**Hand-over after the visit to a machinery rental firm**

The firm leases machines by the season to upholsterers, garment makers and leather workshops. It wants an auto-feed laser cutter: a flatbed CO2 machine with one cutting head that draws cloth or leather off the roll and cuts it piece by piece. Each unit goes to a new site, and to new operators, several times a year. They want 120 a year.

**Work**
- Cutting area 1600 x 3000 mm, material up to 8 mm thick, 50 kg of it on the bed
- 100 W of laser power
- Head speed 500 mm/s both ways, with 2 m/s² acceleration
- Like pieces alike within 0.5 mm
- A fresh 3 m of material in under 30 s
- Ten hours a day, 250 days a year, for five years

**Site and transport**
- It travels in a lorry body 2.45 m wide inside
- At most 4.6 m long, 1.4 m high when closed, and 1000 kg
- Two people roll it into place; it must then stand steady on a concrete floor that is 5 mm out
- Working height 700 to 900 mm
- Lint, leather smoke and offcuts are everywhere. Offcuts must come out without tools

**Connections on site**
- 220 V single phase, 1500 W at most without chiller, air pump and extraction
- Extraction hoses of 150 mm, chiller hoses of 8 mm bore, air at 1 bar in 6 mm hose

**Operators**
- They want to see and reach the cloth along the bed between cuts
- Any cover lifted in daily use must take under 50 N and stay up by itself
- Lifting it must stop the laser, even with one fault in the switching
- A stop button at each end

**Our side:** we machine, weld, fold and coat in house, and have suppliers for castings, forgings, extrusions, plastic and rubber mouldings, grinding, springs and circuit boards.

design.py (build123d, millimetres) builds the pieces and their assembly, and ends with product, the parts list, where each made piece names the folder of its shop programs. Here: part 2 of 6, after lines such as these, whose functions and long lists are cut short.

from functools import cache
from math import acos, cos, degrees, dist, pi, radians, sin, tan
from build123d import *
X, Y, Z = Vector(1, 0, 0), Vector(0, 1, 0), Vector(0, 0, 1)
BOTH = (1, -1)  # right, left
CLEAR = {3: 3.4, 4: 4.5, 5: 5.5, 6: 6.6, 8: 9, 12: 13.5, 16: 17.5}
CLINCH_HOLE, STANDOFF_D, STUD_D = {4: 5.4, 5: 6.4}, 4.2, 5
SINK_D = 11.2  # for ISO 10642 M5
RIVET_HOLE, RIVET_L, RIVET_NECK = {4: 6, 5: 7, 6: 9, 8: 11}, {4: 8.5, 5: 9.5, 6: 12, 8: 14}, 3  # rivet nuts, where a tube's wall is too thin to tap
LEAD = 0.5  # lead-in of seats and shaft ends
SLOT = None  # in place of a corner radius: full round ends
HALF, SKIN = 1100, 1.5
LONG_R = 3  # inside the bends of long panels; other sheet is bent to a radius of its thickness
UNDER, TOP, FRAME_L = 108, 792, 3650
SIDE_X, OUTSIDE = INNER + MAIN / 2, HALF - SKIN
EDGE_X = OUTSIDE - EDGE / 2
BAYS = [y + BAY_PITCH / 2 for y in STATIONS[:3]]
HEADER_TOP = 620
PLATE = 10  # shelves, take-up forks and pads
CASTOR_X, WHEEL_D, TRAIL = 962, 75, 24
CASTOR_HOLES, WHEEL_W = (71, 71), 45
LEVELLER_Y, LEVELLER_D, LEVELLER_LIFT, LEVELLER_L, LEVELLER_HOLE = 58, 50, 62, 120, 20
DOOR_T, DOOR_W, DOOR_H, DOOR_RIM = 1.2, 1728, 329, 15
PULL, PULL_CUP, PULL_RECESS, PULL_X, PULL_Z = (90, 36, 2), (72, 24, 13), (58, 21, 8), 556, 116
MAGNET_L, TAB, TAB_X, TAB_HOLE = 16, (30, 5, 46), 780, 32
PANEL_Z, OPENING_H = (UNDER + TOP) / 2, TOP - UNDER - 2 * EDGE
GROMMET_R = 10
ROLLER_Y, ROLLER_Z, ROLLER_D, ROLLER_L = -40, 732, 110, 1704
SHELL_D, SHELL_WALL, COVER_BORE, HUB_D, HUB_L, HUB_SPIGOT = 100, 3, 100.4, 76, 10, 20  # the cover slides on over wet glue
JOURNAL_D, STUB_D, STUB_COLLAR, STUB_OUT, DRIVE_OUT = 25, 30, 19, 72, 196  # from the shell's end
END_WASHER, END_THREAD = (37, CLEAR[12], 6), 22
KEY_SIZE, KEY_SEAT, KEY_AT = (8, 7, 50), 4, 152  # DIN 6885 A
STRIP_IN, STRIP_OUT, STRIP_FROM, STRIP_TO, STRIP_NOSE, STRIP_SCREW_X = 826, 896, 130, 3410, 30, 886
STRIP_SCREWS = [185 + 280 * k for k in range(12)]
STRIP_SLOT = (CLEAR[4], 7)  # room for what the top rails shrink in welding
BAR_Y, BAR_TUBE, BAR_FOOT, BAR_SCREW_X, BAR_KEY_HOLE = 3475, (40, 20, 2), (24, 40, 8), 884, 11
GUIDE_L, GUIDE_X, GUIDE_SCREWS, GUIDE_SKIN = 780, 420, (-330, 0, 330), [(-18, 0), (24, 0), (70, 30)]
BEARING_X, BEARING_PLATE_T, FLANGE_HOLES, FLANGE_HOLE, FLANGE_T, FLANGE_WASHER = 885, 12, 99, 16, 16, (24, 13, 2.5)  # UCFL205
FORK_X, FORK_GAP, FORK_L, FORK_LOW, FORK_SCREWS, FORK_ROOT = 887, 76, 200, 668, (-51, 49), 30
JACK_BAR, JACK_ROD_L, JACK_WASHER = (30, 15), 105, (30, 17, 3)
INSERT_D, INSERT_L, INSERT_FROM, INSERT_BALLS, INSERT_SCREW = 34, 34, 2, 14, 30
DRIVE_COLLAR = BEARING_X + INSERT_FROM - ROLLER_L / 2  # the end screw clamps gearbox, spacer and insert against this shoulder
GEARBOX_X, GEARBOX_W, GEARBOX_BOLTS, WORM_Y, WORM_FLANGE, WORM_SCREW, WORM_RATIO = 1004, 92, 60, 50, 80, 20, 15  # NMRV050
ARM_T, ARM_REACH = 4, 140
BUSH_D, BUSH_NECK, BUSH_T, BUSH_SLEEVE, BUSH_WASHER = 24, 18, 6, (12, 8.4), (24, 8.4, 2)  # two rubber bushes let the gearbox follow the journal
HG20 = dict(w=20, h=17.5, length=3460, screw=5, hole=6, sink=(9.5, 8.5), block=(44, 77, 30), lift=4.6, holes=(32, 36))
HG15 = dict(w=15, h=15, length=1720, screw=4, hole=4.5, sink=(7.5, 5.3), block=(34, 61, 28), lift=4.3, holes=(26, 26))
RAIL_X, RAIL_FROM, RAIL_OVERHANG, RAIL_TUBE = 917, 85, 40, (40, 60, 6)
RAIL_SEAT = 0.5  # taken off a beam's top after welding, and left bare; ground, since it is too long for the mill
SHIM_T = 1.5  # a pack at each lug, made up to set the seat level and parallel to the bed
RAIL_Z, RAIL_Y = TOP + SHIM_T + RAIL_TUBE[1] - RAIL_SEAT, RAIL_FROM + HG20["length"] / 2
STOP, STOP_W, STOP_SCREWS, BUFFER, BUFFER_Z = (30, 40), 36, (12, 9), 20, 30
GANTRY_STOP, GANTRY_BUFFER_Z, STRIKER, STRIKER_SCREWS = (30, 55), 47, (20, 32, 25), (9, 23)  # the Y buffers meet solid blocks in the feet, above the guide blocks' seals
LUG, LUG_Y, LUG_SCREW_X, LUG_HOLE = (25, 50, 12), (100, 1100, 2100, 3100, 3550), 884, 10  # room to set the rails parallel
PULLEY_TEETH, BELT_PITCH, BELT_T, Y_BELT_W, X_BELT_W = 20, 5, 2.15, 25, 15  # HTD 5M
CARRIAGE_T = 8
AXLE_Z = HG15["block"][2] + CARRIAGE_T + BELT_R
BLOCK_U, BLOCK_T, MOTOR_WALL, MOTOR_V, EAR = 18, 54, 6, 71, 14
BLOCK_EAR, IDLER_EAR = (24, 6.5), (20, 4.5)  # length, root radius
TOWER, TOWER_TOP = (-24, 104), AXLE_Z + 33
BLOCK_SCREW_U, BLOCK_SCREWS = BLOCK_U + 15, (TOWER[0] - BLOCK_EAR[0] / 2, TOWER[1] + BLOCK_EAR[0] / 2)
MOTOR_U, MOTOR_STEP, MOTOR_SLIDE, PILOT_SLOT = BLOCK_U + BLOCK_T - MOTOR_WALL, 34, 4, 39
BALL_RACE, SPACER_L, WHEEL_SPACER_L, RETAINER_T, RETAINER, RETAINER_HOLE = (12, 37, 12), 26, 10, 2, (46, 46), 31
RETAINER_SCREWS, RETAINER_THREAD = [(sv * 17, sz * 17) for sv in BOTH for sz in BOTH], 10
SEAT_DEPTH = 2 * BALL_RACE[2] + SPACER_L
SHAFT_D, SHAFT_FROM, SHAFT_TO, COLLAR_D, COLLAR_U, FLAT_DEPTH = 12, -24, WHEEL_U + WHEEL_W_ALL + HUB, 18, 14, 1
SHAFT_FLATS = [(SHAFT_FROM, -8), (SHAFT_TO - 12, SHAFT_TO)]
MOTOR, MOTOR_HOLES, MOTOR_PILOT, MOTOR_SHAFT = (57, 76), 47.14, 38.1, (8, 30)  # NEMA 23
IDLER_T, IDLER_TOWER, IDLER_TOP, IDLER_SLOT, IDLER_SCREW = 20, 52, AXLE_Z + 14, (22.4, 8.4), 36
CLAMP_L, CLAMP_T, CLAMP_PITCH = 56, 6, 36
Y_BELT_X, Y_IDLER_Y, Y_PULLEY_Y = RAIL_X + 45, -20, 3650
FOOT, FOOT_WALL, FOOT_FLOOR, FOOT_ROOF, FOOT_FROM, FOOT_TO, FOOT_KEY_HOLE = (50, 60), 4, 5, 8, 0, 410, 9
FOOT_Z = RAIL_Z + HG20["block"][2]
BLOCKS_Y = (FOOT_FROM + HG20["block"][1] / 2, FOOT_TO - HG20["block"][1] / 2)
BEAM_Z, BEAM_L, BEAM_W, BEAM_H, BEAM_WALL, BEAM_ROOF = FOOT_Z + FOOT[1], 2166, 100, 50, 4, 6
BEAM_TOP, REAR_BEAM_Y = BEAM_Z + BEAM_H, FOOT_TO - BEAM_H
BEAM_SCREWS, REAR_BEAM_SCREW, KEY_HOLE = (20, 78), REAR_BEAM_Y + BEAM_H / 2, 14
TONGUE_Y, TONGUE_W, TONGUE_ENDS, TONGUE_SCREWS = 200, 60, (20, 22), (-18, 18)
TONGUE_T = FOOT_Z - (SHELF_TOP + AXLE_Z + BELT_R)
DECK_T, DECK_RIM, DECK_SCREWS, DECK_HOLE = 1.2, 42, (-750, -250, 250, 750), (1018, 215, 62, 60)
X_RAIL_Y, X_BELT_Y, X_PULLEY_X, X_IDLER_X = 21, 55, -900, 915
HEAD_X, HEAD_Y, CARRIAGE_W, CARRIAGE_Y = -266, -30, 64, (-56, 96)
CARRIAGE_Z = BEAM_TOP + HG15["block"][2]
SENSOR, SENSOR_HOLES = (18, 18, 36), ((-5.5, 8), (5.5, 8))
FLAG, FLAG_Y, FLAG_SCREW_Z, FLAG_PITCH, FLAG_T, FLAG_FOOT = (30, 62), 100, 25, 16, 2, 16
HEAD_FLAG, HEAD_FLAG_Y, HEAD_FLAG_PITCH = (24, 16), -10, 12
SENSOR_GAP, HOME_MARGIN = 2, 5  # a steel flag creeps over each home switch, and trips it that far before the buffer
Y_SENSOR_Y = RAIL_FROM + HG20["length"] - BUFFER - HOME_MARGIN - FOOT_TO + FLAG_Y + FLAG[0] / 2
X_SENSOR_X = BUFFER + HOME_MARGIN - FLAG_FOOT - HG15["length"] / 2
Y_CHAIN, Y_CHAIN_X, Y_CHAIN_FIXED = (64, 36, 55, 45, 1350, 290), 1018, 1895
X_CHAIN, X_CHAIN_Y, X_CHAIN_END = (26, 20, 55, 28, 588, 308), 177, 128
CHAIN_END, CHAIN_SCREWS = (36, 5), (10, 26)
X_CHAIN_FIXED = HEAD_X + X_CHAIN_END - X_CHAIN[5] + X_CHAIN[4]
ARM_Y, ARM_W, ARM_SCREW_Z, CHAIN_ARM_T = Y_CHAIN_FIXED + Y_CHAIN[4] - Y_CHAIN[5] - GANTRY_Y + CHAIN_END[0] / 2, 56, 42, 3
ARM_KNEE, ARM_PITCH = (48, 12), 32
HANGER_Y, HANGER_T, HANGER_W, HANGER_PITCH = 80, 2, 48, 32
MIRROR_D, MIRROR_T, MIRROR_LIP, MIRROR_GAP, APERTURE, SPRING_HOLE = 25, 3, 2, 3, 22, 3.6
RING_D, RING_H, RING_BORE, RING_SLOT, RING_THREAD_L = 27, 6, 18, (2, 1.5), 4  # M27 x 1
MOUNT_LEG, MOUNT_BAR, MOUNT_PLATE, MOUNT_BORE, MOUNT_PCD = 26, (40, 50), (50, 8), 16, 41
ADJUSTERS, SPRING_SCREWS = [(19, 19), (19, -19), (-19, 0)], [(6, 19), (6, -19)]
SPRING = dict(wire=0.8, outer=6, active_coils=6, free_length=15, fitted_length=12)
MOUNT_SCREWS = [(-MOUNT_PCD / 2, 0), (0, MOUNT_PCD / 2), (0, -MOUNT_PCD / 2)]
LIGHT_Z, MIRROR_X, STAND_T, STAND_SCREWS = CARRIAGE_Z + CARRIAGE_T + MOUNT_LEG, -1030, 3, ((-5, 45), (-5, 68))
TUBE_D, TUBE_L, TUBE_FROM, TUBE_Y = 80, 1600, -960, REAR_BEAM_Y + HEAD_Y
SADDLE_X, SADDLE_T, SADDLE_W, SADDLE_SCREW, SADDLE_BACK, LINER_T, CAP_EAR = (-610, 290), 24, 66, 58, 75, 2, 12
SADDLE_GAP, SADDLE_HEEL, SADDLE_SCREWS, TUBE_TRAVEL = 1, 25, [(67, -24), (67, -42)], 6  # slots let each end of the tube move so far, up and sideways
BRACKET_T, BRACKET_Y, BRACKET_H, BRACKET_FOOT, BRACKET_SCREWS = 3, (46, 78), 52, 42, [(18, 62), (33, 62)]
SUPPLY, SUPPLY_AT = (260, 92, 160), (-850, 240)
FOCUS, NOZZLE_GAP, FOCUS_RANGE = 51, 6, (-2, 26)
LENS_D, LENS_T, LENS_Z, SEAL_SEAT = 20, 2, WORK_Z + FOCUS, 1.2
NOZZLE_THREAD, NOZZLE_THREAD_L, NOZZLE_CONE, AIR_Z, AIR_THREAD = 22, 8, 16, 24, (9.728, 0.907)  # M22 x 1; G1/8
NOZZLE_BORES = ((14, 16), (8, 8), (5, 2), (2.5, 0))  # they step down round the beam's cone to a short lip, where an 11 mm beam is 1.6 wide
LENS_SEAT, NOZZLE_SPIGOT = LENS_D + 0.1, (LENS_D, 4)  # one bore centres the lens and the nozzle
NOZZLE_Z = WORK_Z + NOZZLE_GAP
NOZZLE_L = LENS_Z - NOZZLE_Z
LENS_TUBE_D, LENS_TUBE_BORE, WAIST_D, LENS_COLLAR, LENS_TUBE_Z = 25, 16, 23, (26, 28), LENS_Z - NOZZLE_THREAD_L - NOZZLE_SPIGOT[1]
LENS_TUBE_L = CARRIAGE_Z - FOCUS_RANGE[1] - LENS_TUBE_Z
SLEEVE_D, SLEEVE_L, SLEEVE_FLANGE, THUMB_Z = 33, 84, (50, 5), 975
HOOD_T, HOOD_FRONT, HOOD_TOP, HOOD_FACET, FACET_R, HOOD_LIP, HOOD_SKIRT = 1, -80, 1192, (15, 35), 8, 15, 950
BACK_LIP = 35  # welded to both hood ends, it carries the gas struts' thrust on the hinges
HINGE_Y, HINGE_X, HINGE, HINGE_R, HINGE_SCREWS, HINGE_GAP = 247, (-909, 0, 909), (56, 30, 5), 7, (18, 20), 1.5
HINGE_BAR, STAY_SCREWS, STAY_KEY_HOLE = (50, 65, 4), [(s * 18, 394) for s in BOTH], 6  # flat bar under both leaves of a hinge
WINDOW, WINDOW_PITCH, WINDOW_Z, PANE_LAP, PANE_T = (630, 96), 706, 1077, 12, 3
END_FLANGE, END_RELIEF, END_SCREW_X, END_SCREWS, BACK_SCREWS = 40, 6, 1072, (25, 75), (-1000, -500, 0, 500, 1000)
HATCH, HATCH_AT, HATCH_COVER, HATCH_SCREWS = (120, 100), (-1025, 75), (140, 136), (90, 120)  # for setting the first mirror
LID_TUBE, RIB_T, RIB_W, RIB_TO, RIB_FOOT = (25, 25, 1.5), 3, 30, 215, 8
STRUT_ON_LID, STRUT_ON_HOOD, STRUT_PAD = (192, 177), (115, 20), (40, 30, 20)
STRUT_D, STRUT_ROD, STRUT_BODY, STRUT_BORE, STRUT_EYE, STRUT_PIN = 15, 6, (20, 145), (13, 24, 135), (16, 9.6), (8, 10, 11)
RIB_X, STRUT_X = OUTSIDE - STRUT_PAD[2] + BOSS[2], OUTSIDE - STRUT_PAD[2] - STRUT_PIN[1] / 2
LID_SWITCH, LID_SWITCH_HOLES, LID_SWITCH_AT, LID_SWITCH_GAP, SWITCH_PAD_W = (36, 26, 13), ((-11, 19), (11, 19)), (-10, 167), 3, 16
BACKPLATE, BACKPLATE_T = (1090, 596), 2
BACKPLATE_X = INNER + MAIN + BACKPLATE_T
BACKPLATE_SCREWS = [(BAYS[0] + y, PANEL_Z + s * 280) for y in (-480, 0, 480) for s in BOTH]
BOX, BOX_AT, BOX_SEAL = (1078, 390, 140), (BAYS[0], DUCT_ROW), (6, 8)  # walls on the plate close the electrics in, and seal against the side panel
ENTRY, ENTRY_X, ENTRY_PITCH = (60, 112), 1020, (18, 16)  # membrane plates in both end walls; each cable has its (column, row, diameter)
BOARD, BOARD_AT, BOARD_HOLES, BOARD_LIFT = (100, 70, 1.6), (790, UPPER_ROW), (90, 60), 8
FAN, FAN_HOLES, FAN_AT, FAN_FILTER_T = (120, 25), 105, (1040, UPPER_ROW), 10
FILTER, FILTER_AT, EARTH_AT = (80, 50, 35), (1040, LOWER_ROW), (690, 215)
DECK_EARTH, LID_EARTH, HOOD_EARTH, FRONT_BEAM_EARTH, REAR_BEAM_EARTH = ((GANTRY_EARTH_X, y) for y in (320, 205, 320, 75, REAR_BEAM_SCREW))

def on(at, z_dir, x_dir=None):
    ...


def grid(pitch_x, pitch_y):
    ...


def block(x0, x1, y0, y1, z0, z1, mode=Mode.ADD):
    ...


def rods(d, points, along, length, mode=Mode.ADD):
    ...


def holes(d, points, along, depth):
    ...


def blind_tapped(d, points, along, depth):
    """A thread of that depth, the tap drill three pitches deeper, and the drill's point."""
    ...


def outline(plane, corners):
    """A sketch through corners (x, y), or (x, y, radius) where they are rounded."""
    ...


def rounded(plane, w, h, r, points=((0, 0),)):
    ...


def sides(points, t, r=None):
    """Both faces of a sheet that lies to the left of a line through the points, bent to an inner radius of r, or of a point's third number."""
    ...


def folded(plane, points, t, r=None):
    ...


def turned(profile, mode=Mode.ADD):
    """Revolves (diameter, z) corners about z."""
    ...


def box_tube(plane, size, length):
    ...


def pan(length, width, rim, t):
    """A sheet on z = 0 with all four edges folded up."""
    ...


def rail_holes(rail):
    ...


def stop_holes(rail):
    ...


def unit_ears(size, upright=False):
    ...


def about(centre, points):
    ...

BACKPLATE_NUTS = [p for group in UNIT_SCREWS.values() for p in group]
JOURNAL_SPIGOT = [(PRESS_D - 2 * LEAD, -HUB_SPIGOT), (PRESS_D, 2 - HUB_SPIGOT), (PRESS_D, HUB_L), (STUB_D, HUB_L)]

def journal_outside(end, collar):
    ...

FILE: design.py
def make_drive_journal():
    with BuildPart() as journal:
        turned([(0, DRIVE_OUT)] + journal_outside(DRIVE_OUT, DRIVE_COLLAR) + JOURNAL_SPIGOT[::-1] + [(0, -HUB_SPIGOT)])
        extrude(rounded(Plane.YZ.offset(JOURNAL_D / 2 - KEY_SEAT), KEY_SIZE[0], KEY_SIZE[2], SLOT, [(0, KEY_AT)]), KEY_SEAT, dir=X, mode=Mode.SUBTRACT)
        blind_tapped(12, [(0, 0, DRIVE_OUT)], -Z, END_THREAD)
    return journal.part


GEARBOX_SPACER = (33, JOURNAL_D + 0.2, GEARBOX_X - GEARBOX_W / 2 - BEARING_X - INSERT_FROM - INSERT_L)


def make_gearbox_spacer():
    outside, bore, length = GEARBOX_SPACER
    with BuildPart() as spacer:
        rods(outside, [(0, 0, 0)], Z, length)
        holes(bore, [(0, 0, 0)], Z, length)
    return spacer.part


def make_end_washer():
    outside, bore, t = END_WASHER
    with BuildPart() as washer:
        rods(outside, [(0, 0, 0)], Z, t)
        holes(bore, [(0, 0, 0)], Z, t)
    return washer.part


def make_jack_bar():
    w, t = JACK_BAR
    with BuildPart() as bar:
        block(-w / 2, w / 2, 0, t, FORK_LOW - ROLLER_Z, TOP - ROLLER_Z)
        holes(CLEAR[5], [(0, 0, z) for z in FORK_SCREWS], Y, t)
        holes(CLEAR[16], [(0, 0, 0)], Y, t)
    return bar.part


def make_torque_arm():
    """Its origin lies on the roller's axis, at the gearbox's outer face."""
    reach, half, face = GEARBOX_X + GEARBOX_W / 2 - OUTSIDE + 3, GEARBOX_BOLTS / 2 + 12, -ROLLER_Y - BUSH_T
    low, high, back = -ARM_REACH - 30, -ARM_REACH + 30, face - 2 * ARM_T
    with BuildPart() as arm:
        extrude(folded(Plane.XY.offset(low), [(0, -half), (0, face), (reach, face)], ARM_T), high - low, dir=Z)
        extrude(outline(Plane.YZ, [(-half, high), (back, high), (back, -half - 12), (-ROLLER_Y - 1, -half), (-ROLLER_Y - 1, half, 6), (-half, half, 6)]), ARM_T, dir=-X)
        holes(END_WASHER[0] + 3, [(0, 0, 0)], -X, ARM_T)
        holes(CLEAR[8], [(0, y, z) for y, z in grid(GEARBOX_BOLTS, GEARBOX_BOLTS)], -X, ARM_T)
        holes(BUSH_NECK, [(GEARBOX_X + GEARBOX_W / 2 - EDGE_X, face, -ARM_REACH)], -Y, ARM_T)
    return arm.part


def make_edge_strip():
    w, length = STRIP_OUT - STRIP_IN, STRIP_TO - STRIP_FROM
    with BuildPart() as strip:
        extrude(outline(Plane.XY, [(w, 0), (w, length), (STRIP_NOSE, length), (0, length - STRIP_NOSE), (0, STRIP_NOSE), (STRIP_NOSE, 0)]), SKIN / 2, both=True)
        for y in LUG_Y[1:4]:
            block(w - LUG[0] - 1, w, y - STRIP_FROM - LUG[1] / 2 - 4, y - STRIP_FROM + LUG[1] / 2 + 4, -SKIN, SKIN, Mode.SUBTRACT)
        extrude(rounded(Plane.XY, *STRIP_SLOT, SLOT, [(STRIP_SCREW_X - STRIP_IN, y - STRIP_FROM) for y in STRIP_SCREWS]), SKIN, both=True, mode=Mode.SUBTRACT)
    return strip.part


def make_infeed_bar():
    half, h = BAR_SCREW_X + BAR_FOOT[0] / 2, BAR_TUBE[1]
    with BuildPart() as bar:
        box_tube(Plane.YZ.offset(-half), BAR_TUBE, 2 * half)
        holes(CLEAR[6], [(s * BAR_SCREW_X, 0, h / 2) for s in BOTH], -Z, h)
        holes(BAR_KEY_HOLE, [(s * BAR_SCREW_X, 0, h / 2) for s in BOTH], -Z, BAR_TUBE[2])
        holes(RIVET_HOLE[4], [(s * GUIDE_X + x, 0, h / 2) for s in BOTH for x in GUIDE_SCREWS], -Z, BAR_TUBE[2])
    return bar.part


def make_bar_foot():
    w, length, t = BAR_FOOT
    with BuildPart() as foot:
        block(-w / 2, w / 2, -length / 2, length / 2, 0, t)
        holes(CLEAR[6], [(0, 0, 0)], Z, t)
    return foot.part


def make_infeed_guide():
    with BuildPart() as guide:
        extrude(folded(Plane.YZ, GUIDE_SKIN, SKIN), GUIDE_L / 2, both=True)
        holes(CLEAR[4], [(x, 0, 0) for x in GUIDE_SCREWS], Z, SKIN)
    return guide.part


# ---------------------------------------------------------------- Y rails and the three belt drives

Y_SENSOR_Z = RAIL_Z - SENSOR[2]


def make_rail_beam_right():
    """The rail's seat lies on z = 0. The right rail is screwed down along a straightedge, and the left one follows the gantry."""
    (w, h, wall), half = RAIL_TUBE, HG20["length"] / 2 + RAIL_OVERHANG
    with BuildPart() as beam:
        box_tube(Plane((0, -half, RAIL_SEAT - h / 2), x_dir=X, z_dir=Y), RAIL_TUBE, 2 * half)
        block(-w / 2, w / 2, -half, half, 0, RAIL_SEAT, Mode.SUBTRACT)
        holes(5, [(0, y, 0) for y in rail_holes(HG20)] + [(x, y, 0) for y, x in stop_holes(HG20)], -Z, wall)
        holes(3, [(-w / 2, Y_SENSOR_Y + y - RAIL_Y, Y_SENSOR_Z + z - RAIL_Z) for y, z in SENSOR_HOLES], X, wall)
    return beam.part


def make_rail_beam_left():
    with BuildPart() as beam:
        add(make_rail_beam_right())
        mirror(about=Plane.YZ, mode=Mode.REPLACE)
    return beam.part


def make_beam_lug():
    w, length, t = LUG
    with BuildPart() as lug:
        block(-w, 0, -length / 2, length / 2, 0, t)
        holes(LUG_HOLE, [(LUG_SCREW_X - RAIL_X + RAIL_TUBE[0] / 2, 0, 0)], Z, t)
    return lug.part


def make_beam_shim():
    """It lies under a lug and the beam, and slides in past the lug's screw, which is its origin."""
    outer = RAIL_X + RAIL_TUBE[0] / 2 - LUG_SCREW_X
    inner = outer - RAIL_TUBE[0] - LUG[0]
    with BuildPart() as shim:
        block(inner, outer, -LUG[1] / 2, LUG[1] / 2, 0, SHIM_T)
        extrude(rounded(Plane.XY, LUG_HOLE - 2 * inner, LUG_HOLE, SLOT, [(inner, 0)]), SHIM_T, dir=Z, mode=Mode.SUBTRACT)
    return shim.part


def stop_block(size, buffer_z):
    w, h = size
    block(0, w, -STOP_W / 2, STOP_W / 2, 0, h)
    holes(CLEAR[5], [(STOP_SCREWS[0], s * STOP_SCREWS[1], 0) for s in BOTH], Z, h)
    blind_tapped(6, [(0, 0, buffer_z)], X, 8)


def make_end_stop():
    with BuildPart() as stop:
        stop_block(STOP, BUFFER_Z)
    return stop.part


def make_gantry_stop():
    with BuildPart() as stop:
        stop_block(GANTRY_STOP, GANTRY_BUFFER_Z)
    return stop.part


def pillow(left, right, top, ears):
    """The outline of a block that stands on two ears; its axle is the origin."""
    base, ear, (length, root) = -AXLE_Z, EAR - AXLE_Z, ears
    return outline(Plane.XY, [(left - length, base), (right + length, base), (right + length, ear), (right, ear, root), (right, top - AXLE_Z, 6),
                              (left, top - AXLE_Z, 6), (left, ear, root), (left - length, ear)])


def motor_recess():
    """It runs out at the block's top and at its end."""
    low, high, end = -MOTOR[0] / 2 - 3.5, TOWER_TOP - AXLE_Z + 12, TOWER[1] + 12
    return outline(Plane.XY, [(MOTOR_STEP, low, 6), (end, low, 6), (end, high, 6), (MOTOR_STEP, high, 6)])


def make_drive_block():
    """z = 0 is the face toward the long belt; the bearings and the motor go in from there."""
    with BuildPart() as body:
        extrude(pillow(*TOWER, TOWER_TOP, BLOCK_EAR), BLOCK_T, dir=Z)
        extrude(motor_recess(), BLOCK_T - MOTOR_WALL, dir=Z, mode=Mode.SUBTRACT)
        holes(BALL_RACE[1], [(0, 0, 0)], Z, SEAT_DEPTH)
        turned([(0, 0), (BALL_RACE[1] + 2 * LEAD, 0), (BALL_RACE[1], LEAD), (0, LEAD)], Mode.SUBTRACT)
        holes(RETAINER_HOLE, [(0, 0, 0)], Z, BLOCK_T)
        extrude(rounded(Plane.XY, PILOT_SLOT + MOTOR_SLIDE, PILOT_SLOT, SLOT, [(MOTOR_V, 0)]), BLOCK_T, dir=Z, mode=Mode.SUBTRACT)
        extrude(rounded(Plane.XY, CLEAR[4] + MOTOR_SLIDE, CLEAR[4], SLOT, about((MOTOR_V, 0), grid(MOTOR_HOLES, MOTOR_HOLES))), BLOCK_T, dir=Z, mode=Mode.SUBTRACT)
        blind_tapped(4, [(v, z, 0) for v, z in RETAINER_SCREWS], Z, RETAINER_THREAD)
        holes(CLEAR[6], [(v, -AXLE_Z, BLOCK_SCREW_U - BLOCK_U) for v in BLOCK_SCREWS], Y, EAR)
    return body.part


def make_drive_block_left():
    with BuildPart() as body:
        add(make_drive_block())
        mirror(about=Plane.YZ, mode=Mode.REPLACE)
    return body.part


def make_bearing_retainer():
    with BuildPart() as plate:
        extrude(rounded(Plane.XY, *RETAINER, 6), RETAINER_T, dir=Z)
        holes(RETAINER_HOLE, [(0, 0, 0)], Z, RETAINER_T)
        holes(CLEAR[4], [(v, z, 0) for v, z in RETAINER_SCREWS], Z, RETAINER_T)
    return plate.part


SEAT_D, SLIP_D = SHAFT_D + 0.006, SHAFT_D - 0.02  # k5 under the bearings; the pulleys slip on
SHAFT_LONG_END = [(SLIP_D - 2 * LEAD, SHAFT_TO), (SLIP_D, SHAFT_TO - LEAD), (SLIP_D, BLOCK_U + SEAT_DEPTH + 1), (SEAT_D, BLOCK_U + SEAT_DEPTH), (SEAT_D, BLOCK_U), (COLLAR_D, BLOCK_U), (COLLAR_D, COLLAR_U)]
SHAFT_SHORT_END = [(SLIP_D - 2 * LEAD, SHAFT_FROM), (SLIP_D, SHAFT_FROM + LEAD), (SLIP_D, COLLAR_U), (COLLAR_D, COLLAR_U)]


def make_drive_shaft():
    with BuildPart() as shaft:
        turned([(0, SHAFT_TO)] + SHAFT_LONG_END + SHAFT_SHORT_END[-2::-1] + [(0, SHAFT_FROM)])
        for start, end in SHAFT_FLATS:
            block(SHAFT_D / 2 - FLAT_DEPTH, SHAFT_D, -SHAFT_D, SHAFT_D, start, end, Mode.SUBTRACT)
    return shaft.part


INNER_SPACER, OUTER_SPACER = (COLLAR_D, SHAFT_D + 0.2), (BALL_RACE[1] - 0.2, RETAINER_HOLE)


def make_inner_spacer():
    with BuildPart() as spacer:
        rods(INNER_SPACER[0], [(0, 0, 0)], Z, SPACER_L)
        holes(INNER_SPACER[1], [(0, 0, 0)], Z, SPACER_L)
    return spacer.part


def make_wheel_spacer():
    with BuildPart() as spacer:
        rods(INNER_SPACER[0], [(0, 0, 0)], Z, WHEEL_SPACER_L)
        holes(INNER_SPACER[1], [(0, 0, 0)], Z, WHEEL_SPACER_L)
    return spacer.part


def make_outer_spacer():
    with BuildPart() as spacer:
        rods(OUTER_SPACER[0], [(0, 0, 0)], Z, SPACER_L)
        holes(OUTER_SPACER[1], [(0, 0, 0)], Z, SPACER_L)
    return spacer.part


def make_idler_block():
    """The axle is clamped in the slot; a jack screw pushes it away from the belt."""
    half = IDLER_TOWER / 2
    with BuildPart() as body:
        extrude(pillow(-half, half, IDLER_TOP, IDLER_EAR), IDLER_T / 2, both=True)
        extrude(rounded(Plane.XY, *IDLER_SLOT, SLOT), IDLER_T / 2, both=True, mode=Mode.SUBTRACT)
        holes(5, [(half, 0, 0)], -X, half)
        holes(CLEAR[6], [(s * IDLER_SCREW, -AXLE_Z, 0) for s in BOTH], Y, EAR)
    return body.part


def clamp_holes(belt_w):
    return grid(CLAMP_PITCH, belt_w + 7)


def make_belt_tongue():
    belt = Y_BELT_X - RAIL_X
    with BuildPart() as tongue:
        extrude(rounded(Plane.XY, belt + sum(TONGUE_ENDS), TONGUE_W, 4, [((belt + TONGUE_ENDS[1] - TONGUE_ENDS[0]) / 2, 0)]), TONGUE_T, dir=-Z)
        holes(5, [(0, y, 0) for y in TONGUE_SCREWS], -Z, TONGUE_T)
        holes(CLEAR[4], [(belt + x, y, 0) for y, x in clamp_holes(Y_BELT_W)], -Z, TONGUE_T)
    return tongue.part


# ---------------------------------------------------------------- gantry

BLOCK_SCREWS_Y = [(x, by + y) for by in BLOCKS_Y for x, y in grid(*HG20["holes"])]
STRIKER_SCREWS_Y = [(0, end + s * y) for end, s in ((FOOT_FROM, 1), (FOOT_TO, -1)) for y in STRIKER_SCREWS]


def make_gantry_foot():
    w, h = FOOT
    with BuildPart() as foot:
        with BuildSketch(Plane.XZ.offset(-FOOT_FROM)):
            with Locations((0, h / 2)):
                RectangleRounded(w, h, 1)
            with Locations((0, (h + FOOT_FLOOR - FOOT_ROOF) / 2)):
                Rectangle(w - 2 * FOOT_WALL, h - FOOT_FLOOR - FOOT_ROOF, mode=Mode.SUBTRACT)
        extrude(amount=FOOT_FROM - FOOT_TO)
        screws = BLOCK_SCREWS_Y + [(0, TONGUE_Y + y) for y in TONGUE_SCREWS]
        holes(CLEAR[5], [(x, y, 0) for x, y in screws], Z, FOOT_FLOOR)
        holes(FOOT_KEY_HOLE, [(x, y, h) for x, y in screws], -Z, FOOT_ROOF)
        holes(8, [(0, y, h) for y in (*BEAM_SCREWS, REAR_BEAM_SCREW)], -Z, FOOT_ROOF)
        holes(4, [(w / 2, ARM_Y + s * ARM_PITCH / 2, ARM_SCREW_Z) for s in BOTH], -X, FOOT_WALL)
        holes(4, [(-w / 2, FLAG_Y + s * FLAG_PITCH / 2, FLAG_SCREW_Z) for s in BOTH], X, w)
        with Locations(*[on(p, -Z) for p in STRIKER_SCREWS_Y]):
            CounterSinkHole(CLEAR[5] / 2, SINK_D / 2, FOOT_FLOOR, 90)
    return foot.part


def make_striker():
    w, length, h = STRIKER
    with BuildPart() as striker:
        block(-w / 2, w / 2, 0, length, 0, h)
        blind_tapped(5, [(0, y, 0) for y in STRIKER_SCREWS], Z, 13)
    return striker.part


def beam_cells(width):
    """The middles and the size of a beam's hollows."""
    count = round(width / BEAM_H)
    w = (width - (count + 1) * BEAM_WALL) / count
    return [(BEAM_WALL + w / 2 + k * (w + BEAM_WALL), (BEAM_H + BEAM_WALL - BEAM_ROOF) / 2) for k in range(count)], (w, BEAM_H - BEAM_WALL - BEAM_ROOF)


def gantry_beam(width, screws):
    middles, size = beam_cells(width)
    extrude(rounded(Plane.YZ, width, BEAM_H, 1, [(width / 2, BEAM_H / 2)]), BEAM_L / 2, both=True)
    extrude(rounded(Plane.YZ, *size, 1, middles), BEAM_L / 2, both=True, mode=Mode.SUBTRACT)
    holes(CLEAR[8], [(s * RAIL_X, y, 0) for s in BOTH for y in screws], Z, BEAM_WALL)
    holes(KEY_HOLE, [(s * RAIL_X, y, BEAM_H) for s in BOTH for y in screws], -Z, BEAM_ROOF)
    holes(5, [(MIRROR_X + x, HEAD_Y + y, BEAM_H) for x, y in STAND_SCREWS], -Z, BEAM_ROOF)


X_SENSOR_Z = CARRIAGE_Z + CARRIAGE_T - HEAD_FLAG[1] - SENSOR_GAP - SENSOR[2]


def make_front_beam():
    with BuildPart() as beam:
        gantry_beam(BEAM_W, BEAM_SCREWS)
        holes(4, [(x, X_RAIL_Y, BEAM_H) for x in rail_holes(HG15)], -Z, BEAM_ROOF)
        holes(5, [(x, X_RAIL_Y + y, BEAM_H) for x, y in stop_holes(HG15)] + [(s * END_SCREW_X, y, BEAM_H) for s in BOTH for y in END_SCREWS], -Z, BEAM_ROOF)
        holes(6, [(X_PULLEY_X - v, X_BELT_Y + BLOCK_SCREW_U, BEAM_H) for v in BLOCK_SCREWS], -Z, BEAM_ROOF)
        holes(6, [(X_IDLER_X + s * IDLER_SCREW, X_BELT_Y + BLOCK_U + IDLER_T / 2, BEAM_H) for s in BOTH], -Z, BEAM_ROOF)
        holes(5, [(*FRONT_BEAM_EARTH, BEAM_H)], -Z, BEAM_ROOF)
        holes(4, [(x, BEAM_W, BEAM_H / 2) for x in DECK_SCREWS], -Y, BEAM_WALL)
        holes(3, [(X_SENSOR_X + x, 0, X_SENSOR_Z - BEAM_Z + z) for x, z in SENSOR_HOLES], Y, BEAM_WALL)
    return beam.part


def make_rear_beam():
    with BuildPart() as beam:
        gantry_beam(BEAM_H, [BEAM_H / 2])
        holes(5, [(saddle + SADDLE_T / 2 + x, HEAD_Y + y, BEAM_H) for saddle in SADDLE_X for x, y in BRACKET_SCREWS], -Z, BEAM_ROOF)
        holes(5, [(REAR_BEAM_EARTH[0], REAR_BEAM_EARTH[1] - REAR_BEAM_Y, BEAM_H)], -Z, BEAM_ROOF)
        holes(5, [(hinge + x, y - REAR_BEAM_Y, BEAM_H) for hinge in HINGE_X for x, y in STAY_SCREWS], -Z, BEAM_ROOF)
        holes(4, [(x, 0, BEAM_H / 2) for x in DECK_SCREWS], Y, BEAM_WALL)
        holes(4, [(x, BEAM_H, BEAM_H / 2) for x in BACK_SCREWS], -Y, BEAM_WALL)
    return beam.part


def make_deck():
    w, middle = REAR_BEAM_Y - BEAM_W, (REAR_BEAM_Y + BEAM_W) / 2
    x, y, *slot = DECK_HOLE
    with BuildPart() as deck:
        pan(BEAM_L, w, DECK_RIM, DECK_T)
        holes(CLEAR[4], [(sx, -w / 2, BEAM_H / 2) for sx in DECK_SCREWS], Y, w)
        extrude(rounded(Plane.XY, *slot, GROMMET_R, [(x, y - middle)]), DECK_T, dir=Z, mode=Mode.SUBTRACT)
        holes(CLEAR[4], [(X_CHAIN_FIXED - sx, X_CHAIN_Y - middle, 0) for sx in CHAIN_SCREWS], Z, DECK_T)
        holes(CLINCH_HOLE[4], [(sx, sy - middle, 0) for sx, sy in about(SUPPLY_AT, unit_ears(SUPPLY))], Z, DECK_T)
        holes(STUD_D, [(DECK_EARTH[0], DECK_EARTH[1] - middle, 0)], Z, DECK_T)
    return deck.part


def chain_height(chain):
    return chain[1] + 2 * chain[2]


def make_chain_arm():
    """Its origin lies at the foot's lower outer edge."""
    x0, t = RAIL_X + FOOT[0] / 2, CHAIN_ARM_T
    low, (knee, step) = HEADER_TOP + DOOR_T + chain_height(Y_CHAIN) - FOOT_Z, ARM_KNEE
    with BuildPart() as arm:
        extrude(folded(Plane.XZ, [(0, FOOT[1] - 6), (0, step), (knee, step), (knee, low), (Y_CHAIN_X + 30 - x0, low)], t), ARM_W / 2, both=True)
        holes(CLEAR[4], [(0, s * ARM_PITCH / 2, ARM_SCREW_Z) for s in BOTH], X, t)
        holes(CLEAR[4], [(Y_CHAIN_X - x0, y - CHAIN_END[0] / 2, low) for y in CHAIN_SCREWS], Z, t)
    return arm.part


def flag_angle(size, low):
    extrude(folded(Plane.XZ, [(-FLAG_FOOT, low), (0, low), (0, low + size[1])], FLAG_T), size[0] / 2, both=True)


def make_home_flag():
    with BuildPart() as flag:
        flag_angle(FLAG, RAIL_Z + SENSOR_GAP - FOOT_Z)
        holes(CLEAR[4], [(0, s * FLAG_PITCH / 2, FLAG_SCREW_Z) for s in BOTH], -X, FLAG_T)
    return flag.part


def make_head_flag():
    with BuildPart() as flag:
        flag_angle(HEAD_FLAG, CARRIAGE_T - HEAD_FLAG[1])
        holes(CLEAR[3], [(0, s * HEAD_FLAG_PITCH / 2, CARRIAGE_T / 2) for s in BOTH], -X, FLAG_T)
    return flag.part


def make_carriage():
    y0, y1 = CARRIAGE_Y
    with BuildPart() as plate:
        extrude(rounded(Plane.XY, CARRIAGE_W, y1 - y0, 4, [(0, (y0 + y1) / 2)]), CARRIAGE_T, dir=Z)
        holes(MOUNT_BORE, [(0, HEAD_Y, 0)], Z, CARRIAGE_T)
        holes(CLEAR[4], about((0, HEAD_Y), MOUNT_SCREWS) + about((0, X_RAIL_Y), grid(*HG15["holes"])), Z, CARRIAGE_T)
        holes(4, about((0, X_BELT_Y), clamp_holes(X_BELT_W)) + [(s * HANGER_PITCH / 2, HANGER_Y) for s in BOTH], Z, CARRIAGE_T)
        blind_tapped(3, [(-CARRIAGE_W / 2, HEAD_FLAG_Y + s * HEAD_FLAG_PITCH / 2, CARRIAGE_T / 2) for s in BOTH], X, 7)
    return plate.part


def make_chain_hanger():
    top, knee = BEAM_Z + DECK_T + chain_height(X_CHAIN) - CARRIAGE_Z - CARRIAGE_T, CARRIAGE_Y[1]
    with BuildPart() as hanger:
        extrude(folded(Plane.YZ, [(HANGER_Y - 7, 0), (knee, 0), (knee, top), (X_CHAIN_Y + X_CHAIN[0] / 2, top)], HANGER_T), HANGER_W / 2, both=True)
        block(0, X_CHAIN_END, X_CHAIN_Y - X_CHAIN[0] / 2, X_CHAIN_Y + X_CHAIN[0] / 2, top, top + HANGER_T)
        holes(CLEAR[4], [(s * HANGER_PITCH / 2, HANGER_Y, 0) for s in BOTH] + [(X_CHAIN_END - x, X_CHAIN_Y, top) for x in CHAIN_SCREWS], Z, HANGER_T)
    return hanger.part


# ---------------------------------------------------------------- optics and head

MIRROR_FACE = Plane((0, 0, 0), x_dir=(-1, 0, 1), z_dir=(1, 0, 1))  # z runs into the mirror
SEAT_FACE = MIRROR_FACE.offset(-MIRROR_LIP - MIRROR_GAP)


def make_mirror_block():
    w, h = MOUNT_BAR
    with BuildPart() as body:
        block(-MOUNT_LEG, w - MOUNT_LEG, -h / 2, h / 2, -MOUNT_LEG, MOUNT_LEG)
        split(bisect_by=SEAT_FACE, keep=Keep.BOTTOM)
        holes(MOUNT_BORE, [(-MOUNT_LEG, 0, 0)], X, w)
        holes(MOUNT_BORE, [(0, 0, -MOUNT_LEG)], Z, w)
        blind_tapped(4, [(x, y, -MOUNT_LEG) for x, y in MOUNT_SCREWS], Z, 9)
        blind_tapped(3, [SEAT_FACE.from_local_coords(p) for p in SPRING_SCREWS], -SEAT_FACE.z_dir, 9)
    return body.part


def make_mirror_plate():
    """It tilts on three adjusters against two springs. The mirror's face lies on z = 0."""
    w, t = MOUNT_PLATE
    with BuildPart() as plate:
        extrude(rounded(Plane.XY.offset(-MIRROR_LIP), w, w, 4), t, dir=Z)
        holes(APERTURE, [(0, 0, -MIRROR_LIP)], Z, t)
        holes(RING_D - 1, [(0, 0, 0)], Z, t)
        holes(RING_D, [(0, 0, t - MIRROR_LIP)], -Z, RING_THREAD_L)
        holes(4, [(x, y, -MIRROR_LIP) for x, y in ADJUSTERS], Z, t)
        holes(SPRING_HOLE, [(x, y, -MIRROR_LIP) for x, y in SPRING_SCREWS], Z, t)
    return plate.part


def make_mirror_ring():
    with BuildPart() as ring:
        rods(RING_D, [(0, 0, 0)], Z, RING_H)
        holes(RING_BORE, [(0, 0, 0)], Z, RING_H)
        block(-RING_D, RING_D, -RING_SLOT[0] / 2, RING_SLOT[0] / 2, RING_H - RING_SLOT[1], RING_H, Mode.SUBTRACT)
    return ring.part


def make_mirror_spring():
    with BuildPart() as spring:
        rods(SPRING["outer"], [(0, 0, 0)], Z, SPRING["fitted_length"])
        holes(SPRING["outer"] - 2 * SPRING["wire"], [(0, 0, 0)], Z, SPRING["fitted_length"])
    return spring.part


def make_mirror_stand():
    """Its origin is the middle of the mirror that it carries."""
    base, face, t, w = BEAM_TOP - LIGHT_Z, MOUNT_LEG + STAND_T, STAND_T, MOUNT_LEG + 2
    with BuildPart() as stand:
        extrude(folded(Plane.XZ, [(-w, base), (face, base), (face, w)], t), w, both=True)
        block(-w, face - 2 * t, 0, STAND_SCREWS[1][1] + 10, base, base + t)
        holes(MOUNT_BORE, [(face, 0, 0)], -X, t)
        holes(CLEAR[4], [(face, MOUNT_PCD / 2 * cos(k * pi / 2), MOUNT_PCD / 2 * sin(k * pi / 2)) for k in range(4)], -X, t)
        holes(CLEAR[6], [(x, y, base) for x, y in STAND_SCREWS], Z, t)
    return stand.part


SADDLE_R = TUBE_D / 2 + LINER_T


def make_tube_saddle():
    w, base, top = SADDLE_W, BEAM_TOP + TUBE_TRAVEL / 2 + 1 - LIGHT_Z, -SADDLE_GAP
    with BuildPart() as saddle:
        extrude(outline(Plane.XY, [(-w, top), (-w, -SADDLE_T), (-SADDLE_HEEL, base), (SADDLE_BACK, base), (SADDLE_BACK, top)]), SADDLE_T / 2, both=True)
        holes(2 * SADDLE_R, [(0, 0, -SADDLE_T / 2)], Z, SADDLE_T)
        blind_tapped(5, [(s * SADDLE_SCREW, top, 0) for s in BOTH], -Y, 13)
        blind_tapped(5, [(*p, SADDLE_T / 2) for p in SADDLE_SCREWS], -Z, 15)
    return saddle.part

def make_saddle_bracket():
    """Its upright lies on the saddle's side, x = 0; y and z are measured from the tube's axis."""
    base, (y0, y1), t, slot = BEAM_TOP - LIGHT_Z, BRACKET_Y, BRACKET_T, (CLEAR[5], 5 + TUBE_TRAVEL)
    with BuildPart() as bracket:
        extrude(folded(Plane.XZ.offset(-y0), [(0, base + BRACKET_H), (0, base), (BRACKET_FOOT, base)], t), y1 - y0, dir=Y)
        extrude(rounded(Plane.YZ, *slot, SLOT, SADDLE_SCREWS), t, dir=X, mode=Mode.SUBTRACT)
        extrude(rounded(Plane.XY.offset(base), *slot, SLOT, BRACKET_SCREWS), t, dir=Z, mode=Mode.SUBTRACT)
    return bracket.part


def make_tube_cap():
    with BuildPart() as cap:
        with BuildSketch() as arch:
            Circle(SADDLE_R + 7)
            with Locations((0, SADDLE_GAP + CAP_EAR / 2)):
                Rectangle(2 * SADDLE_W, CAP_EAR)
            split(bisect_by=Plane.ZX.offset(SADDLE_GAP))
            fillet([v for v in arch.vertices() if abs(v.Y - SADDLE_GAP - CAP_EAR) < 0.01 and abs(v.X) < SADDLE_SCREW], 4.5)
            Circle(SADDLE_R, mode=Mode.SUBTRACT)
        extrude(amount=SADDLE_T / 2, both=True)
        holes(CLEAR[5], [(s * SADDLE_SCREW, SADDLE_GAP, 0) for s in BOTH], Y, CAP_EAR)
    return cap.part


def make_tube_liner():
    with BuildPart() as liner:
        rods(2 * SADDLE_R, [(0, 0, -SADDLE_T / 2)], Z, SADDLE_T)
        holes(TUBE_D, [(0, 0, -SADDLE_T / 2)], Z, SADDLE_T)
    return liner.part


SLEEVE_OUTSIDE = [(SLEEVE_D - 2, -SLEEVE_L), (SLEEVE_D, 1 - SLEEVE_L), (SLEEVE_D, -SLEEVE_FLANGE[1]), (SLEEVE_FLANGE[0], -SLEEVE_FLANGE[1]), (SLEEVE_FLANGE[0], 0)]


def make_focus_sleeve():
    with BuildPart() as sleeve:
        turned(SLEEVE_OUTSIDE + [(LENS_TUBE_D, 0), (LENS_TUBE_D, -SLEEVE_L)])
        holes(CLEAR[4], MOUNT_SCREWS, -Z, SLEEVE_FLANGE[1])
        holes(4, [(0, -SLEEVE_D / 2, THUMB_Z - CARRIAGE_Z)], Y, SLEEVE_D / 2)
    return sleeve.part


SLIDING_D = LENS_TUBE_D - 0.06
WAIST = (THUMB_Z - LENS_TUBE_Z - FOCUS_RANGE[1] - 2, THUMB_Z - LENS_TUBE_Z - FOCUS_RANGE[0] + 2)  # its ends stop at the thumb screw
LENS_POCKET, LENS_THREAD_L, LENS_RUN_OUT = LENS_Z - LENS_TUBE_Z + LENS_T + SEAL_SEAT, NOZZLE_THREAD_L + 0.5, NOZZLE_THREAD_L + 2.5
LENS_STEPS = [(NOZZLE_THREAD - 1, LENS_RUN_OUT), (LENS_SEAT, LENS_RUN_OUT + LEAD), (LENS_SEAT, LENS_POCKET)]


def make_lens_tube():
    d, top = SLIDING_D, LENS_TUBE_L
    with BuildPart() as tube:
        turned([(LENS_COLLAR[0], 0), LENS_COLLAR, (d, LENS_COLLAR[1]), (d, WAIST[0]), (WAIST_D, WAIST[0]), (WAIST_D, WAIST[1]), (d, WAIST[1]), (d, top - LEAD), (d - 2 * LEAD, top), (LENS_TUBE_BORE, top),
                (LENS_TUBE_BORE, LENS_POCKET), *LENS_STEPS[::-1], (NOZZLE_THREAD - 1, LENS_THREAD_L), (NOZZLE_THREAD, LENS_THREAD_L), (NOZZLE_THREAD, 0)])
    return tube.part


NOZZLE_SHOULDER, NOZZLE_NECK, NOZZLE_TIP, RELIEF = LENS_TUBE_Z - NOZZLE_Z, NOZZLE_L - NOZZLE_SPIGOT[1], 6, (20.5, 2)


def make_nozzle():
    with BuildPart() as nozzle:
        turned([(0, 0), (NOZZLE_TIP, 0), (LENS_TUBE_D, NOZZLE_CONE), (LENS_TUBE_D, NOZZLE_SHOULDER), (RELIEF[0], NOZZLE_SHOULDER), (RELIEF[0], NOZZLE_SHOULDER + RELIEF[1]),
                (NOZZLE_THREAD, NOZZLE_SHOULDER + RELIEF[1]), (NOZZLE_THREAD, NOZZLE_NECK), (NOZZLE_SPIGOT[0], NOZZLE_NECK), (NOZZLE_SPIGOT[0], NOZZLE_L), (0, NOZZLE_L)])
        for d, z in NOZZLE_BORES:
            turned([(0, NOZZLE_L), (d, NOZZLE_L), (d, z), (0, z - 0.3 * d)], Mode.SUBTRACT)
        holes(AIR_THREAD[0], [(0, 0, AIR_Z)], X, LENS_TUBE_D)
    return nozzle.part


# ---------------------------------------------------------------- hood; z is measured from the top of the beams

HOOD_H = HOOD_TOP - BEAM_TOP
LID_SKIN = [(HINGE_Y - HINGE_GAP, HOOD_H), (HOOD_FRONT + HOOD_FACET[0], HOOD_H, FACET_R), (HOOD_FRONT, HOOD_H - HOOD_FACET[1], FACET_R), (HOOD_FRONT, 0), (HOOD_FRONT + HOOD_LIP, 0)]
BACK_SKIN = [(FOOT_TO + HOOD_T, HOOD_SKIRT - BEAM_TOP), (FOOT_TO + HOOD_T, HOOD_H), (HINGE_Y + HINGE_GAP, HOOD_H), (HINGE_Y + HINGE_GAP, HOOD_H - BACK_LIP)]
LID_TUBE_AT = (HINGE_Y - HINGE_R - HINGE_BAR[1] - LID_TUBE[0] / 2, HOOD_H - HOOD_T - LID_TUBE[1] / 2)


def hinge_holes(side):
    return [(x + s * HINGE_SCREWS[0], HINGE_Y + side * HINGE_SCREWS[1], HOOD_H) for x in HINGE_X for s in BOTH]


def strut_angle(length):
    """The angle at the hinge between the two eyes of a strut of that length."""
    a, b = (dist(eye, (HINGE_Y, HOOD_H + HINGE_R)) for eye in (STRUT_ON_LID, STRUT_ON_HOOD))
    return degrees(acos((a * a + b * b - length * length) / (2 * a * b)))


def make_lid():
    with BuildPart() as lid:
        extrude(folded(Plane.YZ, LID_SKIN, HOOD_T, LONG_R), HALF, both=True)
        for s in BOTH:
            block(s * (HALF - END_RELIEF), s * HALF, HOOD_FRONT, HOOD_FRONT + HOOD_LIP, 0, LONG_R + HOOD_T, Mode.SUBTRACT)
        windows = rounded(Plane.XZ.offset(-HOOD_FRONT), *WINDOW, SLOT, [(k * WINDOW_PITCH, WINDOW_Z - BEAM_TOP) for k in (-1, 0, 1)])
        extrude(windows, HOOD_T, dir=Y, mode=Mode.SUBTRACT)
        holes(CLEAR[4], hinge_holes(-1), -Z, HOOD_T)
        holes(STUD_D, [(*LID_EARTH, HOOD_H)], -Z, HOOD_T)
    return lid.part


def make_lid_tube():
    with BuildPart() as tube:
        box_tube(Plane.YZ.offset(-RIB_X), LID_TUBE, 2 * RIB_X)
    return tube.part


def make_lid_rib():
    inside, front, top = sides(LID_SKIN, HOOD_T, LONG_R)[1], HOOD_FRONT + HOOD_T, HOOD_H - HOOD_T
    with BuildPart() as rib:
        extrude(outline(Plane.YZ, [(RIB_TO, top), inside[1], inside[2], (front, RIB_FOOT), (front + RIB_W / 2, RIB_FOOT, 5), (front + RIB_W, top - RIB_W, 10), (RIB_TO, top - RIB_W, 5)]), RIB_T / 2, both=True)
        holes(4, [(-RIB_T / 2, y, z + LID_SWITCH_GAP / 2) for y, z in about(LID_SWITCH_AT, LID_SWITCH_HOLES)], X, RIB_T)
    return rib.part


def make_strut_pad():
    length, w, t = STRUT_PAD
    with BuildPart() as pad:
        block(-length / 2, length / 2, -w / 2, w / 2, 0, t)
        holes(6, [(0, 0, 0)], Z, t)
    return pad.part


def make_switch_pad():
    """Its origin is that of the switch on it."""
    row, t = LID_SWITCH_HOLES[0][1], OUTSIDE - RIB_X
    with BuildPart() as pad:
        block(-LID_SWITCH[0] / 2, LID_SWITCH[0] / 2, row - SWITCH_PAD_W / 2, row + SWITCH_PAD_W / 2, -t, 0)
        holes(4, LID_SWITCH_HOLES, -Z, t)
    return pad.part


def make_hinge_bar():
    """It ties a hinge to the lid's tube. Its origin lies under the pin, on the lid's inside."""
    w, length, t = HINGE_BAR
    with BuildPart() as bar:
        block(-w / 2, w / 2, -HINGE_R - length, -HINGE_R, -t, 0)
        holes(4, [(s * HINGE_SCREWS[0], -HINGE_SCREWS[1], 0) for s in BOTH], -Z, t)
    return bar.part


def make_hinge_stay():
    """It carries a hinge, and with it the lid, from the rear beam."""
    w, _, t = HINGE_BAR
    top = HOOD_H - HOOD_T
    with BuildPart() as stay:
        extrude(folded(Plane.YZ, [(REAR_BEAM_Y + BEAM_WALL, 0), (FOOT_TO, 0), (FOOT_TO, top), (HINGE_Y + HINGE_R, top)], t), w / 2, both=True)
        holes(4, [(s * HINGE_SCREWS[0], HINGE_Y + HINGE_SCREWS[1], top) for s in BOTH], -Z, t)
        holes(CLEAR[5], STAY_SCREWS, Z, t)
        holes(STAY_KEY_HOLE, [(x, y, top) for x, y in STAY_SCREWS], -Z, t)
    return stay.part


def make_window():
    with BuildPart() as pane:
        extrude(rounded(Plane.XZ, WINDOW[0] + 2 * PANE_LAP, WINDOW[1] + 2 * PANE_LAP, 20), PANE_T, dir=Y)
    return pane.part


def make_hood_back():
    with BuildPart() as back:
        extrude(folded(Plane.YZ, BACK_SKIN, HOOD_T, LONG_R), HALF, both=True)
        for s in BOTH:
            block(s * OUTSIDE, s * HALF, HINGE_Y, HINGE_Y + HINGE_GAP + LONG_R + HOOD_T, 0, HOOD_H, Mode.SUBTRACT)
        holes(CLEAR[4], hinge_holes(1), -Z, HOOD_T)
        holes(CLEAR[4], [(x, FOOT_TO, -BEAM_H / 2) for x in BACK_SCREWS], Y, HOOD_T)
        holes(STUD_D, [(*HOOD_EARTH, HOOD_H)], -Z, HOOD_T)
        extrude(rounded(Plane.XZ.offset(-FOOT_TO), *HATCH, 10, [HATCH_AT]), HOOD_T, dir=Y, mode=Mode.SUBTRACT)
        holes(CLINCH_HOLE[4], [(x, FOOT_TO, z) for x, z in about(HATCH_AT, grid(*HATCH_SCREWS))], Y, HOOD_T)
    return back.part


def make_hatch_cover():
    with BuildPart() as cover:
        extrude(rounded(Plane.XY, *HATCH_COVER, 6), HOOD_T, dir=Z)
        holes(CLEAR[4], grid(*HATCH_SCREWS), Z, HOOD_T)
    return cover.part


def hood_end(side):
    lid, back = sides(LID_SKIN, HOOD_T, LONG_R)[1], sides(BACK_SKIN, HOOD_T, LONG_R)[1]
    root = 2 * SKIN
    extrude(outline(Plane.YZ, [(FOOT_TO, root), back[1], lid[1], lid[2], (HOOD_FRONT + HOOD_T, root)]), SKIN, dir=-side * X)
    flange = [(-END_FLANGE, 0), (0, 0), (0, 20)] if side > 0 else [(0, 20), (0, 0), (END_FLANGE, 0)]
    extrude(folded(Plane.XZ, flange, SKIN), FOOT_TO - 2, dir=Y)
    holes(CLEAR[5], [(side * (END_SCREW_X - HALF), y, 0) for y in END_SCREWS], Z, SKIN)


def make_hood_end_left():
    with BuildPart() as end:
        hood_end(-1)
    return end.part


def make_hood_end_right():
    with BuildPart() as end:
        hood_end(1)
    return end.part


# ---------------------------------------------------------------- electrics

def make_backplate():
    """Its front lies on z = 0; x and y are the machine's y and z."""
    with BuildPart() as plate:
        extrude(rounded(Plane.XY, *BACKPLATE, 6, [(BAYS[0], PANEL_Z)]), BACKPLATE_T, dir=-Z)
        holes(CLEAR[5], BACKPLATE_SCREWS, -Z, BACKPLATE_T)
        holes(CLINCH_HOLE[4], BACKPLATE_NUTS, -Z, BACKPLATE_T)
        holes(STANDOFF_D, about(BOARD_AT, grid(*BOARD_HOLES)), -Z, BACKPLATE_T)
        holes(STUD_D, [EARTH_AT], -Z, BACKPLATE_T)
        holes(FAN[0] - 6, [FAN_AT], -Z, BACKPLATE_T)
    return plate.part


def make_box_wall():
    """The floor and the rear end of the electrics' box; turned half round, its roof and its front end."""
    length, w, h = BOX
    with BuildPart() as wall:
        extrude(folded(Plane.XY, [(DOOR_T - length / 2, -w / 2), (length / 2, -w / 2), (length / 2, w / 2)], DOOR_T), h, dir=Z)
        extrude(rounded(Plane.YZ.offset(length / 2), *ENTRY[::-1], GROMMET_R, [(0, ENTRY_X - BACKPLATE_X)]), DOOR_T, dir=-X, mode=Mode.SUBTRACT)
    return wall.part


def make_interlock_board():
    with BuildPart() as board:
        block(-BOARD[0] / 2, BOARD[0] / 2, -BOARD[1] / 2, BOARD[1] / 2, 0, BOARD[2])
        holes(3.2, grid(*BOARD_HOLES), Z, BOARD[2])
    return board.part


# ---------------------------------------------------------------- standard fasteners; the label is the catalogue name

CAP_HEAD = {3: (5.5, 2.5), 4: (7, 3), 5: (8.5, 4), 6: (10, 5), 8: (13, 6), 12: (18, 10)}  # diameter, key
BUTTON_HEAD = {3: (5.7, 1.65, 2), 4: (7.6, 2.2, 2.5), 5: (9.5, 2.75, 3)}
HEXAGON = {3: (5.5, 2.4), 4: (7, 3.2), 5: (8, 4.7), 8: (13, 6.8), 12: (18, 7.5), 16: (24, 14.8), 20: (30, 18)}  # across flats, height


def named(builder, label):
    builder.part.label = label
    return builder.part


def hexagon(flats, z, height, mode=Mode.ADD):
    with BuildSketch(Plane.XY.offset(z)) as sketch:
        RegularPolygon(flats / 2, 6, major_radius=False)
    extrude(sketch.sketch, height, mode=mode)


def shank(d, length):
    return [(0, -length), (0.8 * d, -length), (d, 0.1 * d - length), (d, 0)]


def cap_screw(d, length):
    head, key = CAP_HEAD[d]
    with BuildPart() as screw:
        turned(shank(d, length) + [(head, 0), (head, d), (0, d)])
        hexagon(key, d, -0.55 * d, Mode.SUBTRACT)
    return named(screw, f"ISO4762 M{d}x{length}")


def button_screw(d, length):
    head, h, key = BUTTON_HEAD[d]
    with BuildPart() as screw:
        turned(shank(d, length) + [(head, 0), (head, 0.25 * h), (0.55 * head, h), (0, h)])
        hexagon(key, h, -0.6 * h, Mode.SUBTRACT)
    return named(screw, f"ISO7380 M{d}x{length}")


def sunk_screw(length):
    with BuildPart() as screw:
        turned(shank(5, length)[:-1] + [(5, (5 - SINK_D) / 2), (SINK_D, 0), (0, 0)])
        hexagon(3, 0, -2, Mode.SUBTRACT)
    return named(screw, f"ISO10642 M5x{length}")


def make_shoulder_screw():
    d, length, thread = STRUT_PIN
    with BuildPart() as screw:
        turned(shank(6, thread) + [(d, 0), (d, length), (13, length), (13, length + 5.5), (0, length + 5.5)])
        hexagon(4, length + 5.5, -3.3, Mode.SUBTRACT)
    return screw.part


def threaded_rod(d, length):
    with BuildPart() as rod:
        rods(d, [(0, 0, 0)], -Z, length)
    return named(rod, f"ROD M{d}x{length}")


def hex_bolt(d, length):
    with BuildPart() as bolt:
        turned(shank(d, length) + [(0, 0)])
        hexagon(HEXAGON[d][0], 0, HEXAGON[d][1])
    return named(bolt, f"ISO4017 M{d}x{length}")


def set_screw(d, length):
    with BuildPart() as screw:
        turned(shank(d, length) + [(0, 0)])
        hexagon(d / 2, 0, -0.4 * d, Mode.SUBTRACT)
    return named(screw, f"ISO4026 M{d}x{length}")


def nut(d, thin=False, pitch=None):
    flats, h = HEXAGON[d][0], d / 2 if thin else HEXAGON[d][1]
    with BuildPart() as piece:
        hexagon(flats, 0, h)
        holes(d, [(0, 0, 0)], Z, h)
    return named(piece, f"{'ISO4035' if thin else 'ISO4032'} M{d}" + (f"x{pitch}" if pitch else ""))


def ring(outside, bore, h, label=""):
    with BuildPart() as piece:
        turned([(bore, 0), (outside, 0), (outside, h), (bore, h)])
    return named(piece, label)


def lock_nut(d):
    flats, h = HEXAGON[d]
    with BuildPart() as piece:
        add(nut(d))
        turned([(d, h), (0.94 * flats, h), (0.8 * flats, h + 0.3 * d), (d, h + 0.3 * d)])
    return named(piece, f"ISO7040 M{d}")


def clinch_nut(d):
    body = {4: 7.9, 5: 8.7}[d]
    with BuildPart() as piece:
        turned([(d, -0.9), (CLINCH_HOLE[d], -0.9), (CLINCH_HOLE[d], 0), (body, 0), (body, 2), (d, 2)])
    return named(piece, f"CLINCH M{d}")


def rivet_nut(d):
    """Its flush head lies on z = 0. The fold that setting makes behind the wall is left off."""
    with BuildPart() as piece:
        turned([(d + 0.4, 0), (RIVET_HOLE[d], 0), (RIVET_HOLE[d], -RIVET_L[d]), (d, -RIVET_L[d]), (d, -RIVET_NECK), (d + 0.4, -RIVET_NECK)])
    return piece.part


def make_earth_stud():
    with BuildPart() as stud:
        rods(STUD_D, [(0, 0, 0)], Z, 12)
    return named(stud, "STUD M5x12")


def make_lens_seal():
    with BuildPart() as seal:
        Torus(9.25, 0.75)
    return named(seal, "ORING 17x1.5")


def thumb_screw(length, knob, d=4, collar=0):
    with BuildPart() as screw:
        turned(shank(d, length) + [(2 * d, 0), (2 * d, collar)] * (collar > 0) + [(knob, collar), (knob, collar + 5.5), (knob - 1, collar + 6), (0, collar + 6)])
        holes(1, [(knob / 2 * cos(k * pi / 8), knob / 2 * sin(k * pi / 8), collar) for k in range(16)], Z, 6)
    return screw.part


def make_key():
    w, h, length = KEY_SIZE
    with BuildPart() as key:
        extrude(rounded(Plane.YZ, w, length, SLOT), h, dir=X)
    return key.part


# ---------------------------------------------------------------- bought units of the frame and the conveyor

CASTOR_H, CASTOR_PLATE = UNDER - PLATE, 3
WHEEL_AT = (TRAIL, -WHEEL_W / 2, WHEEL_D / 2 - CASTOR_H)


def make_castor():
    x, y, z = WHEEL_AT
    with BuildPart() as fork:
        extrude(rounded(Plane.XY, CASTOR_HOLES[0] + 20, CASTOR_HOLES[1] + 20, 8), CASTOR_PLATE, dir=-Z)
        holes(CLEAR[8], grid(*CASTOR_HOLES), -Z, CASTOR_PLATE)
        rods(56, [(0, 0, 0)], -Z, 18)
        for face in (y - 1, -y + 6):
            extrude(outline(Plane.XZ.offset(-face), [(-20, -17), (20, -17), (x + 14, z - 10, 8), (x - 10, z - 10, 8)]), 5, dir=-Y)
        rods(10, [(x, y - 7, z)], Y, WHEEL_W + 14)
    return fork.part


def make_castor_wheel():
    with BuildPart() as wheel:
        rods(WHEEL_D, [WHEEL_AT], Y, WHEEL_W)
        fillet(wheel.edges().filter_by(GeomType.CIRCLE), 6)
        holes(52, [WHEEL_AT], Y, WHEEL_W)
    return wheel.part


def make_castor_hub():
    with BuildPart() as hub:
        turned([(10.1, 0), (22, 0), (24, 5), (44, 5), (46, 0), (52, 0), (52, WHEEL_W), (46, WHEEL_W), (44, WHEEL_W - 5), (24, WHEEL_W - 5), (22, WHEEL_W), (10.1, WHEEL_W)])
    return hub.part


def make_levelling_foot():
    with BuildPart() as foot:
        turned([(0, 0), (LEVELLER_D, 0), (LEVELLER_D, 6), (26, 16), (16, 16), (16, LEVELLER_L), (0, LEVELLER_L)])
    return foot.part


def make_magnet():
    with BuildPart() as magnet:
        turned(shank(5, 6) + [(25, 0), (25, MAGNET_L), (0, MAGNET_L)])
    return magnet.part


def make_flush_pull():
    w, h, deep = PULL_CUP
    with BuildPart() as pull:
        extrude(rounded(Plane.XY, *PULL[:2], 3), PULL[2], dir=-Z)
        fillet(pull.edges().group_by(Axis.Z)[0], 1.5)
        extrude(rounded(Plane.XY, w, h, 2), deep, dir=Z)
        for s in BOTH:
            extrude(outline(Plane.YZ, [(s * h / 2, DOOR_T + 0.3), (s * (h / 2 + 0.7), DOOR_T + 0.3), (s * h / 2, 6)]), 8, both=True)
        extrude(rounded(Plane.XY.offset(deep - 1.2), *PULL_RECESS), deep + 1, dir=-Z, mode=Mode.SUBTRACT)
    return pull.part
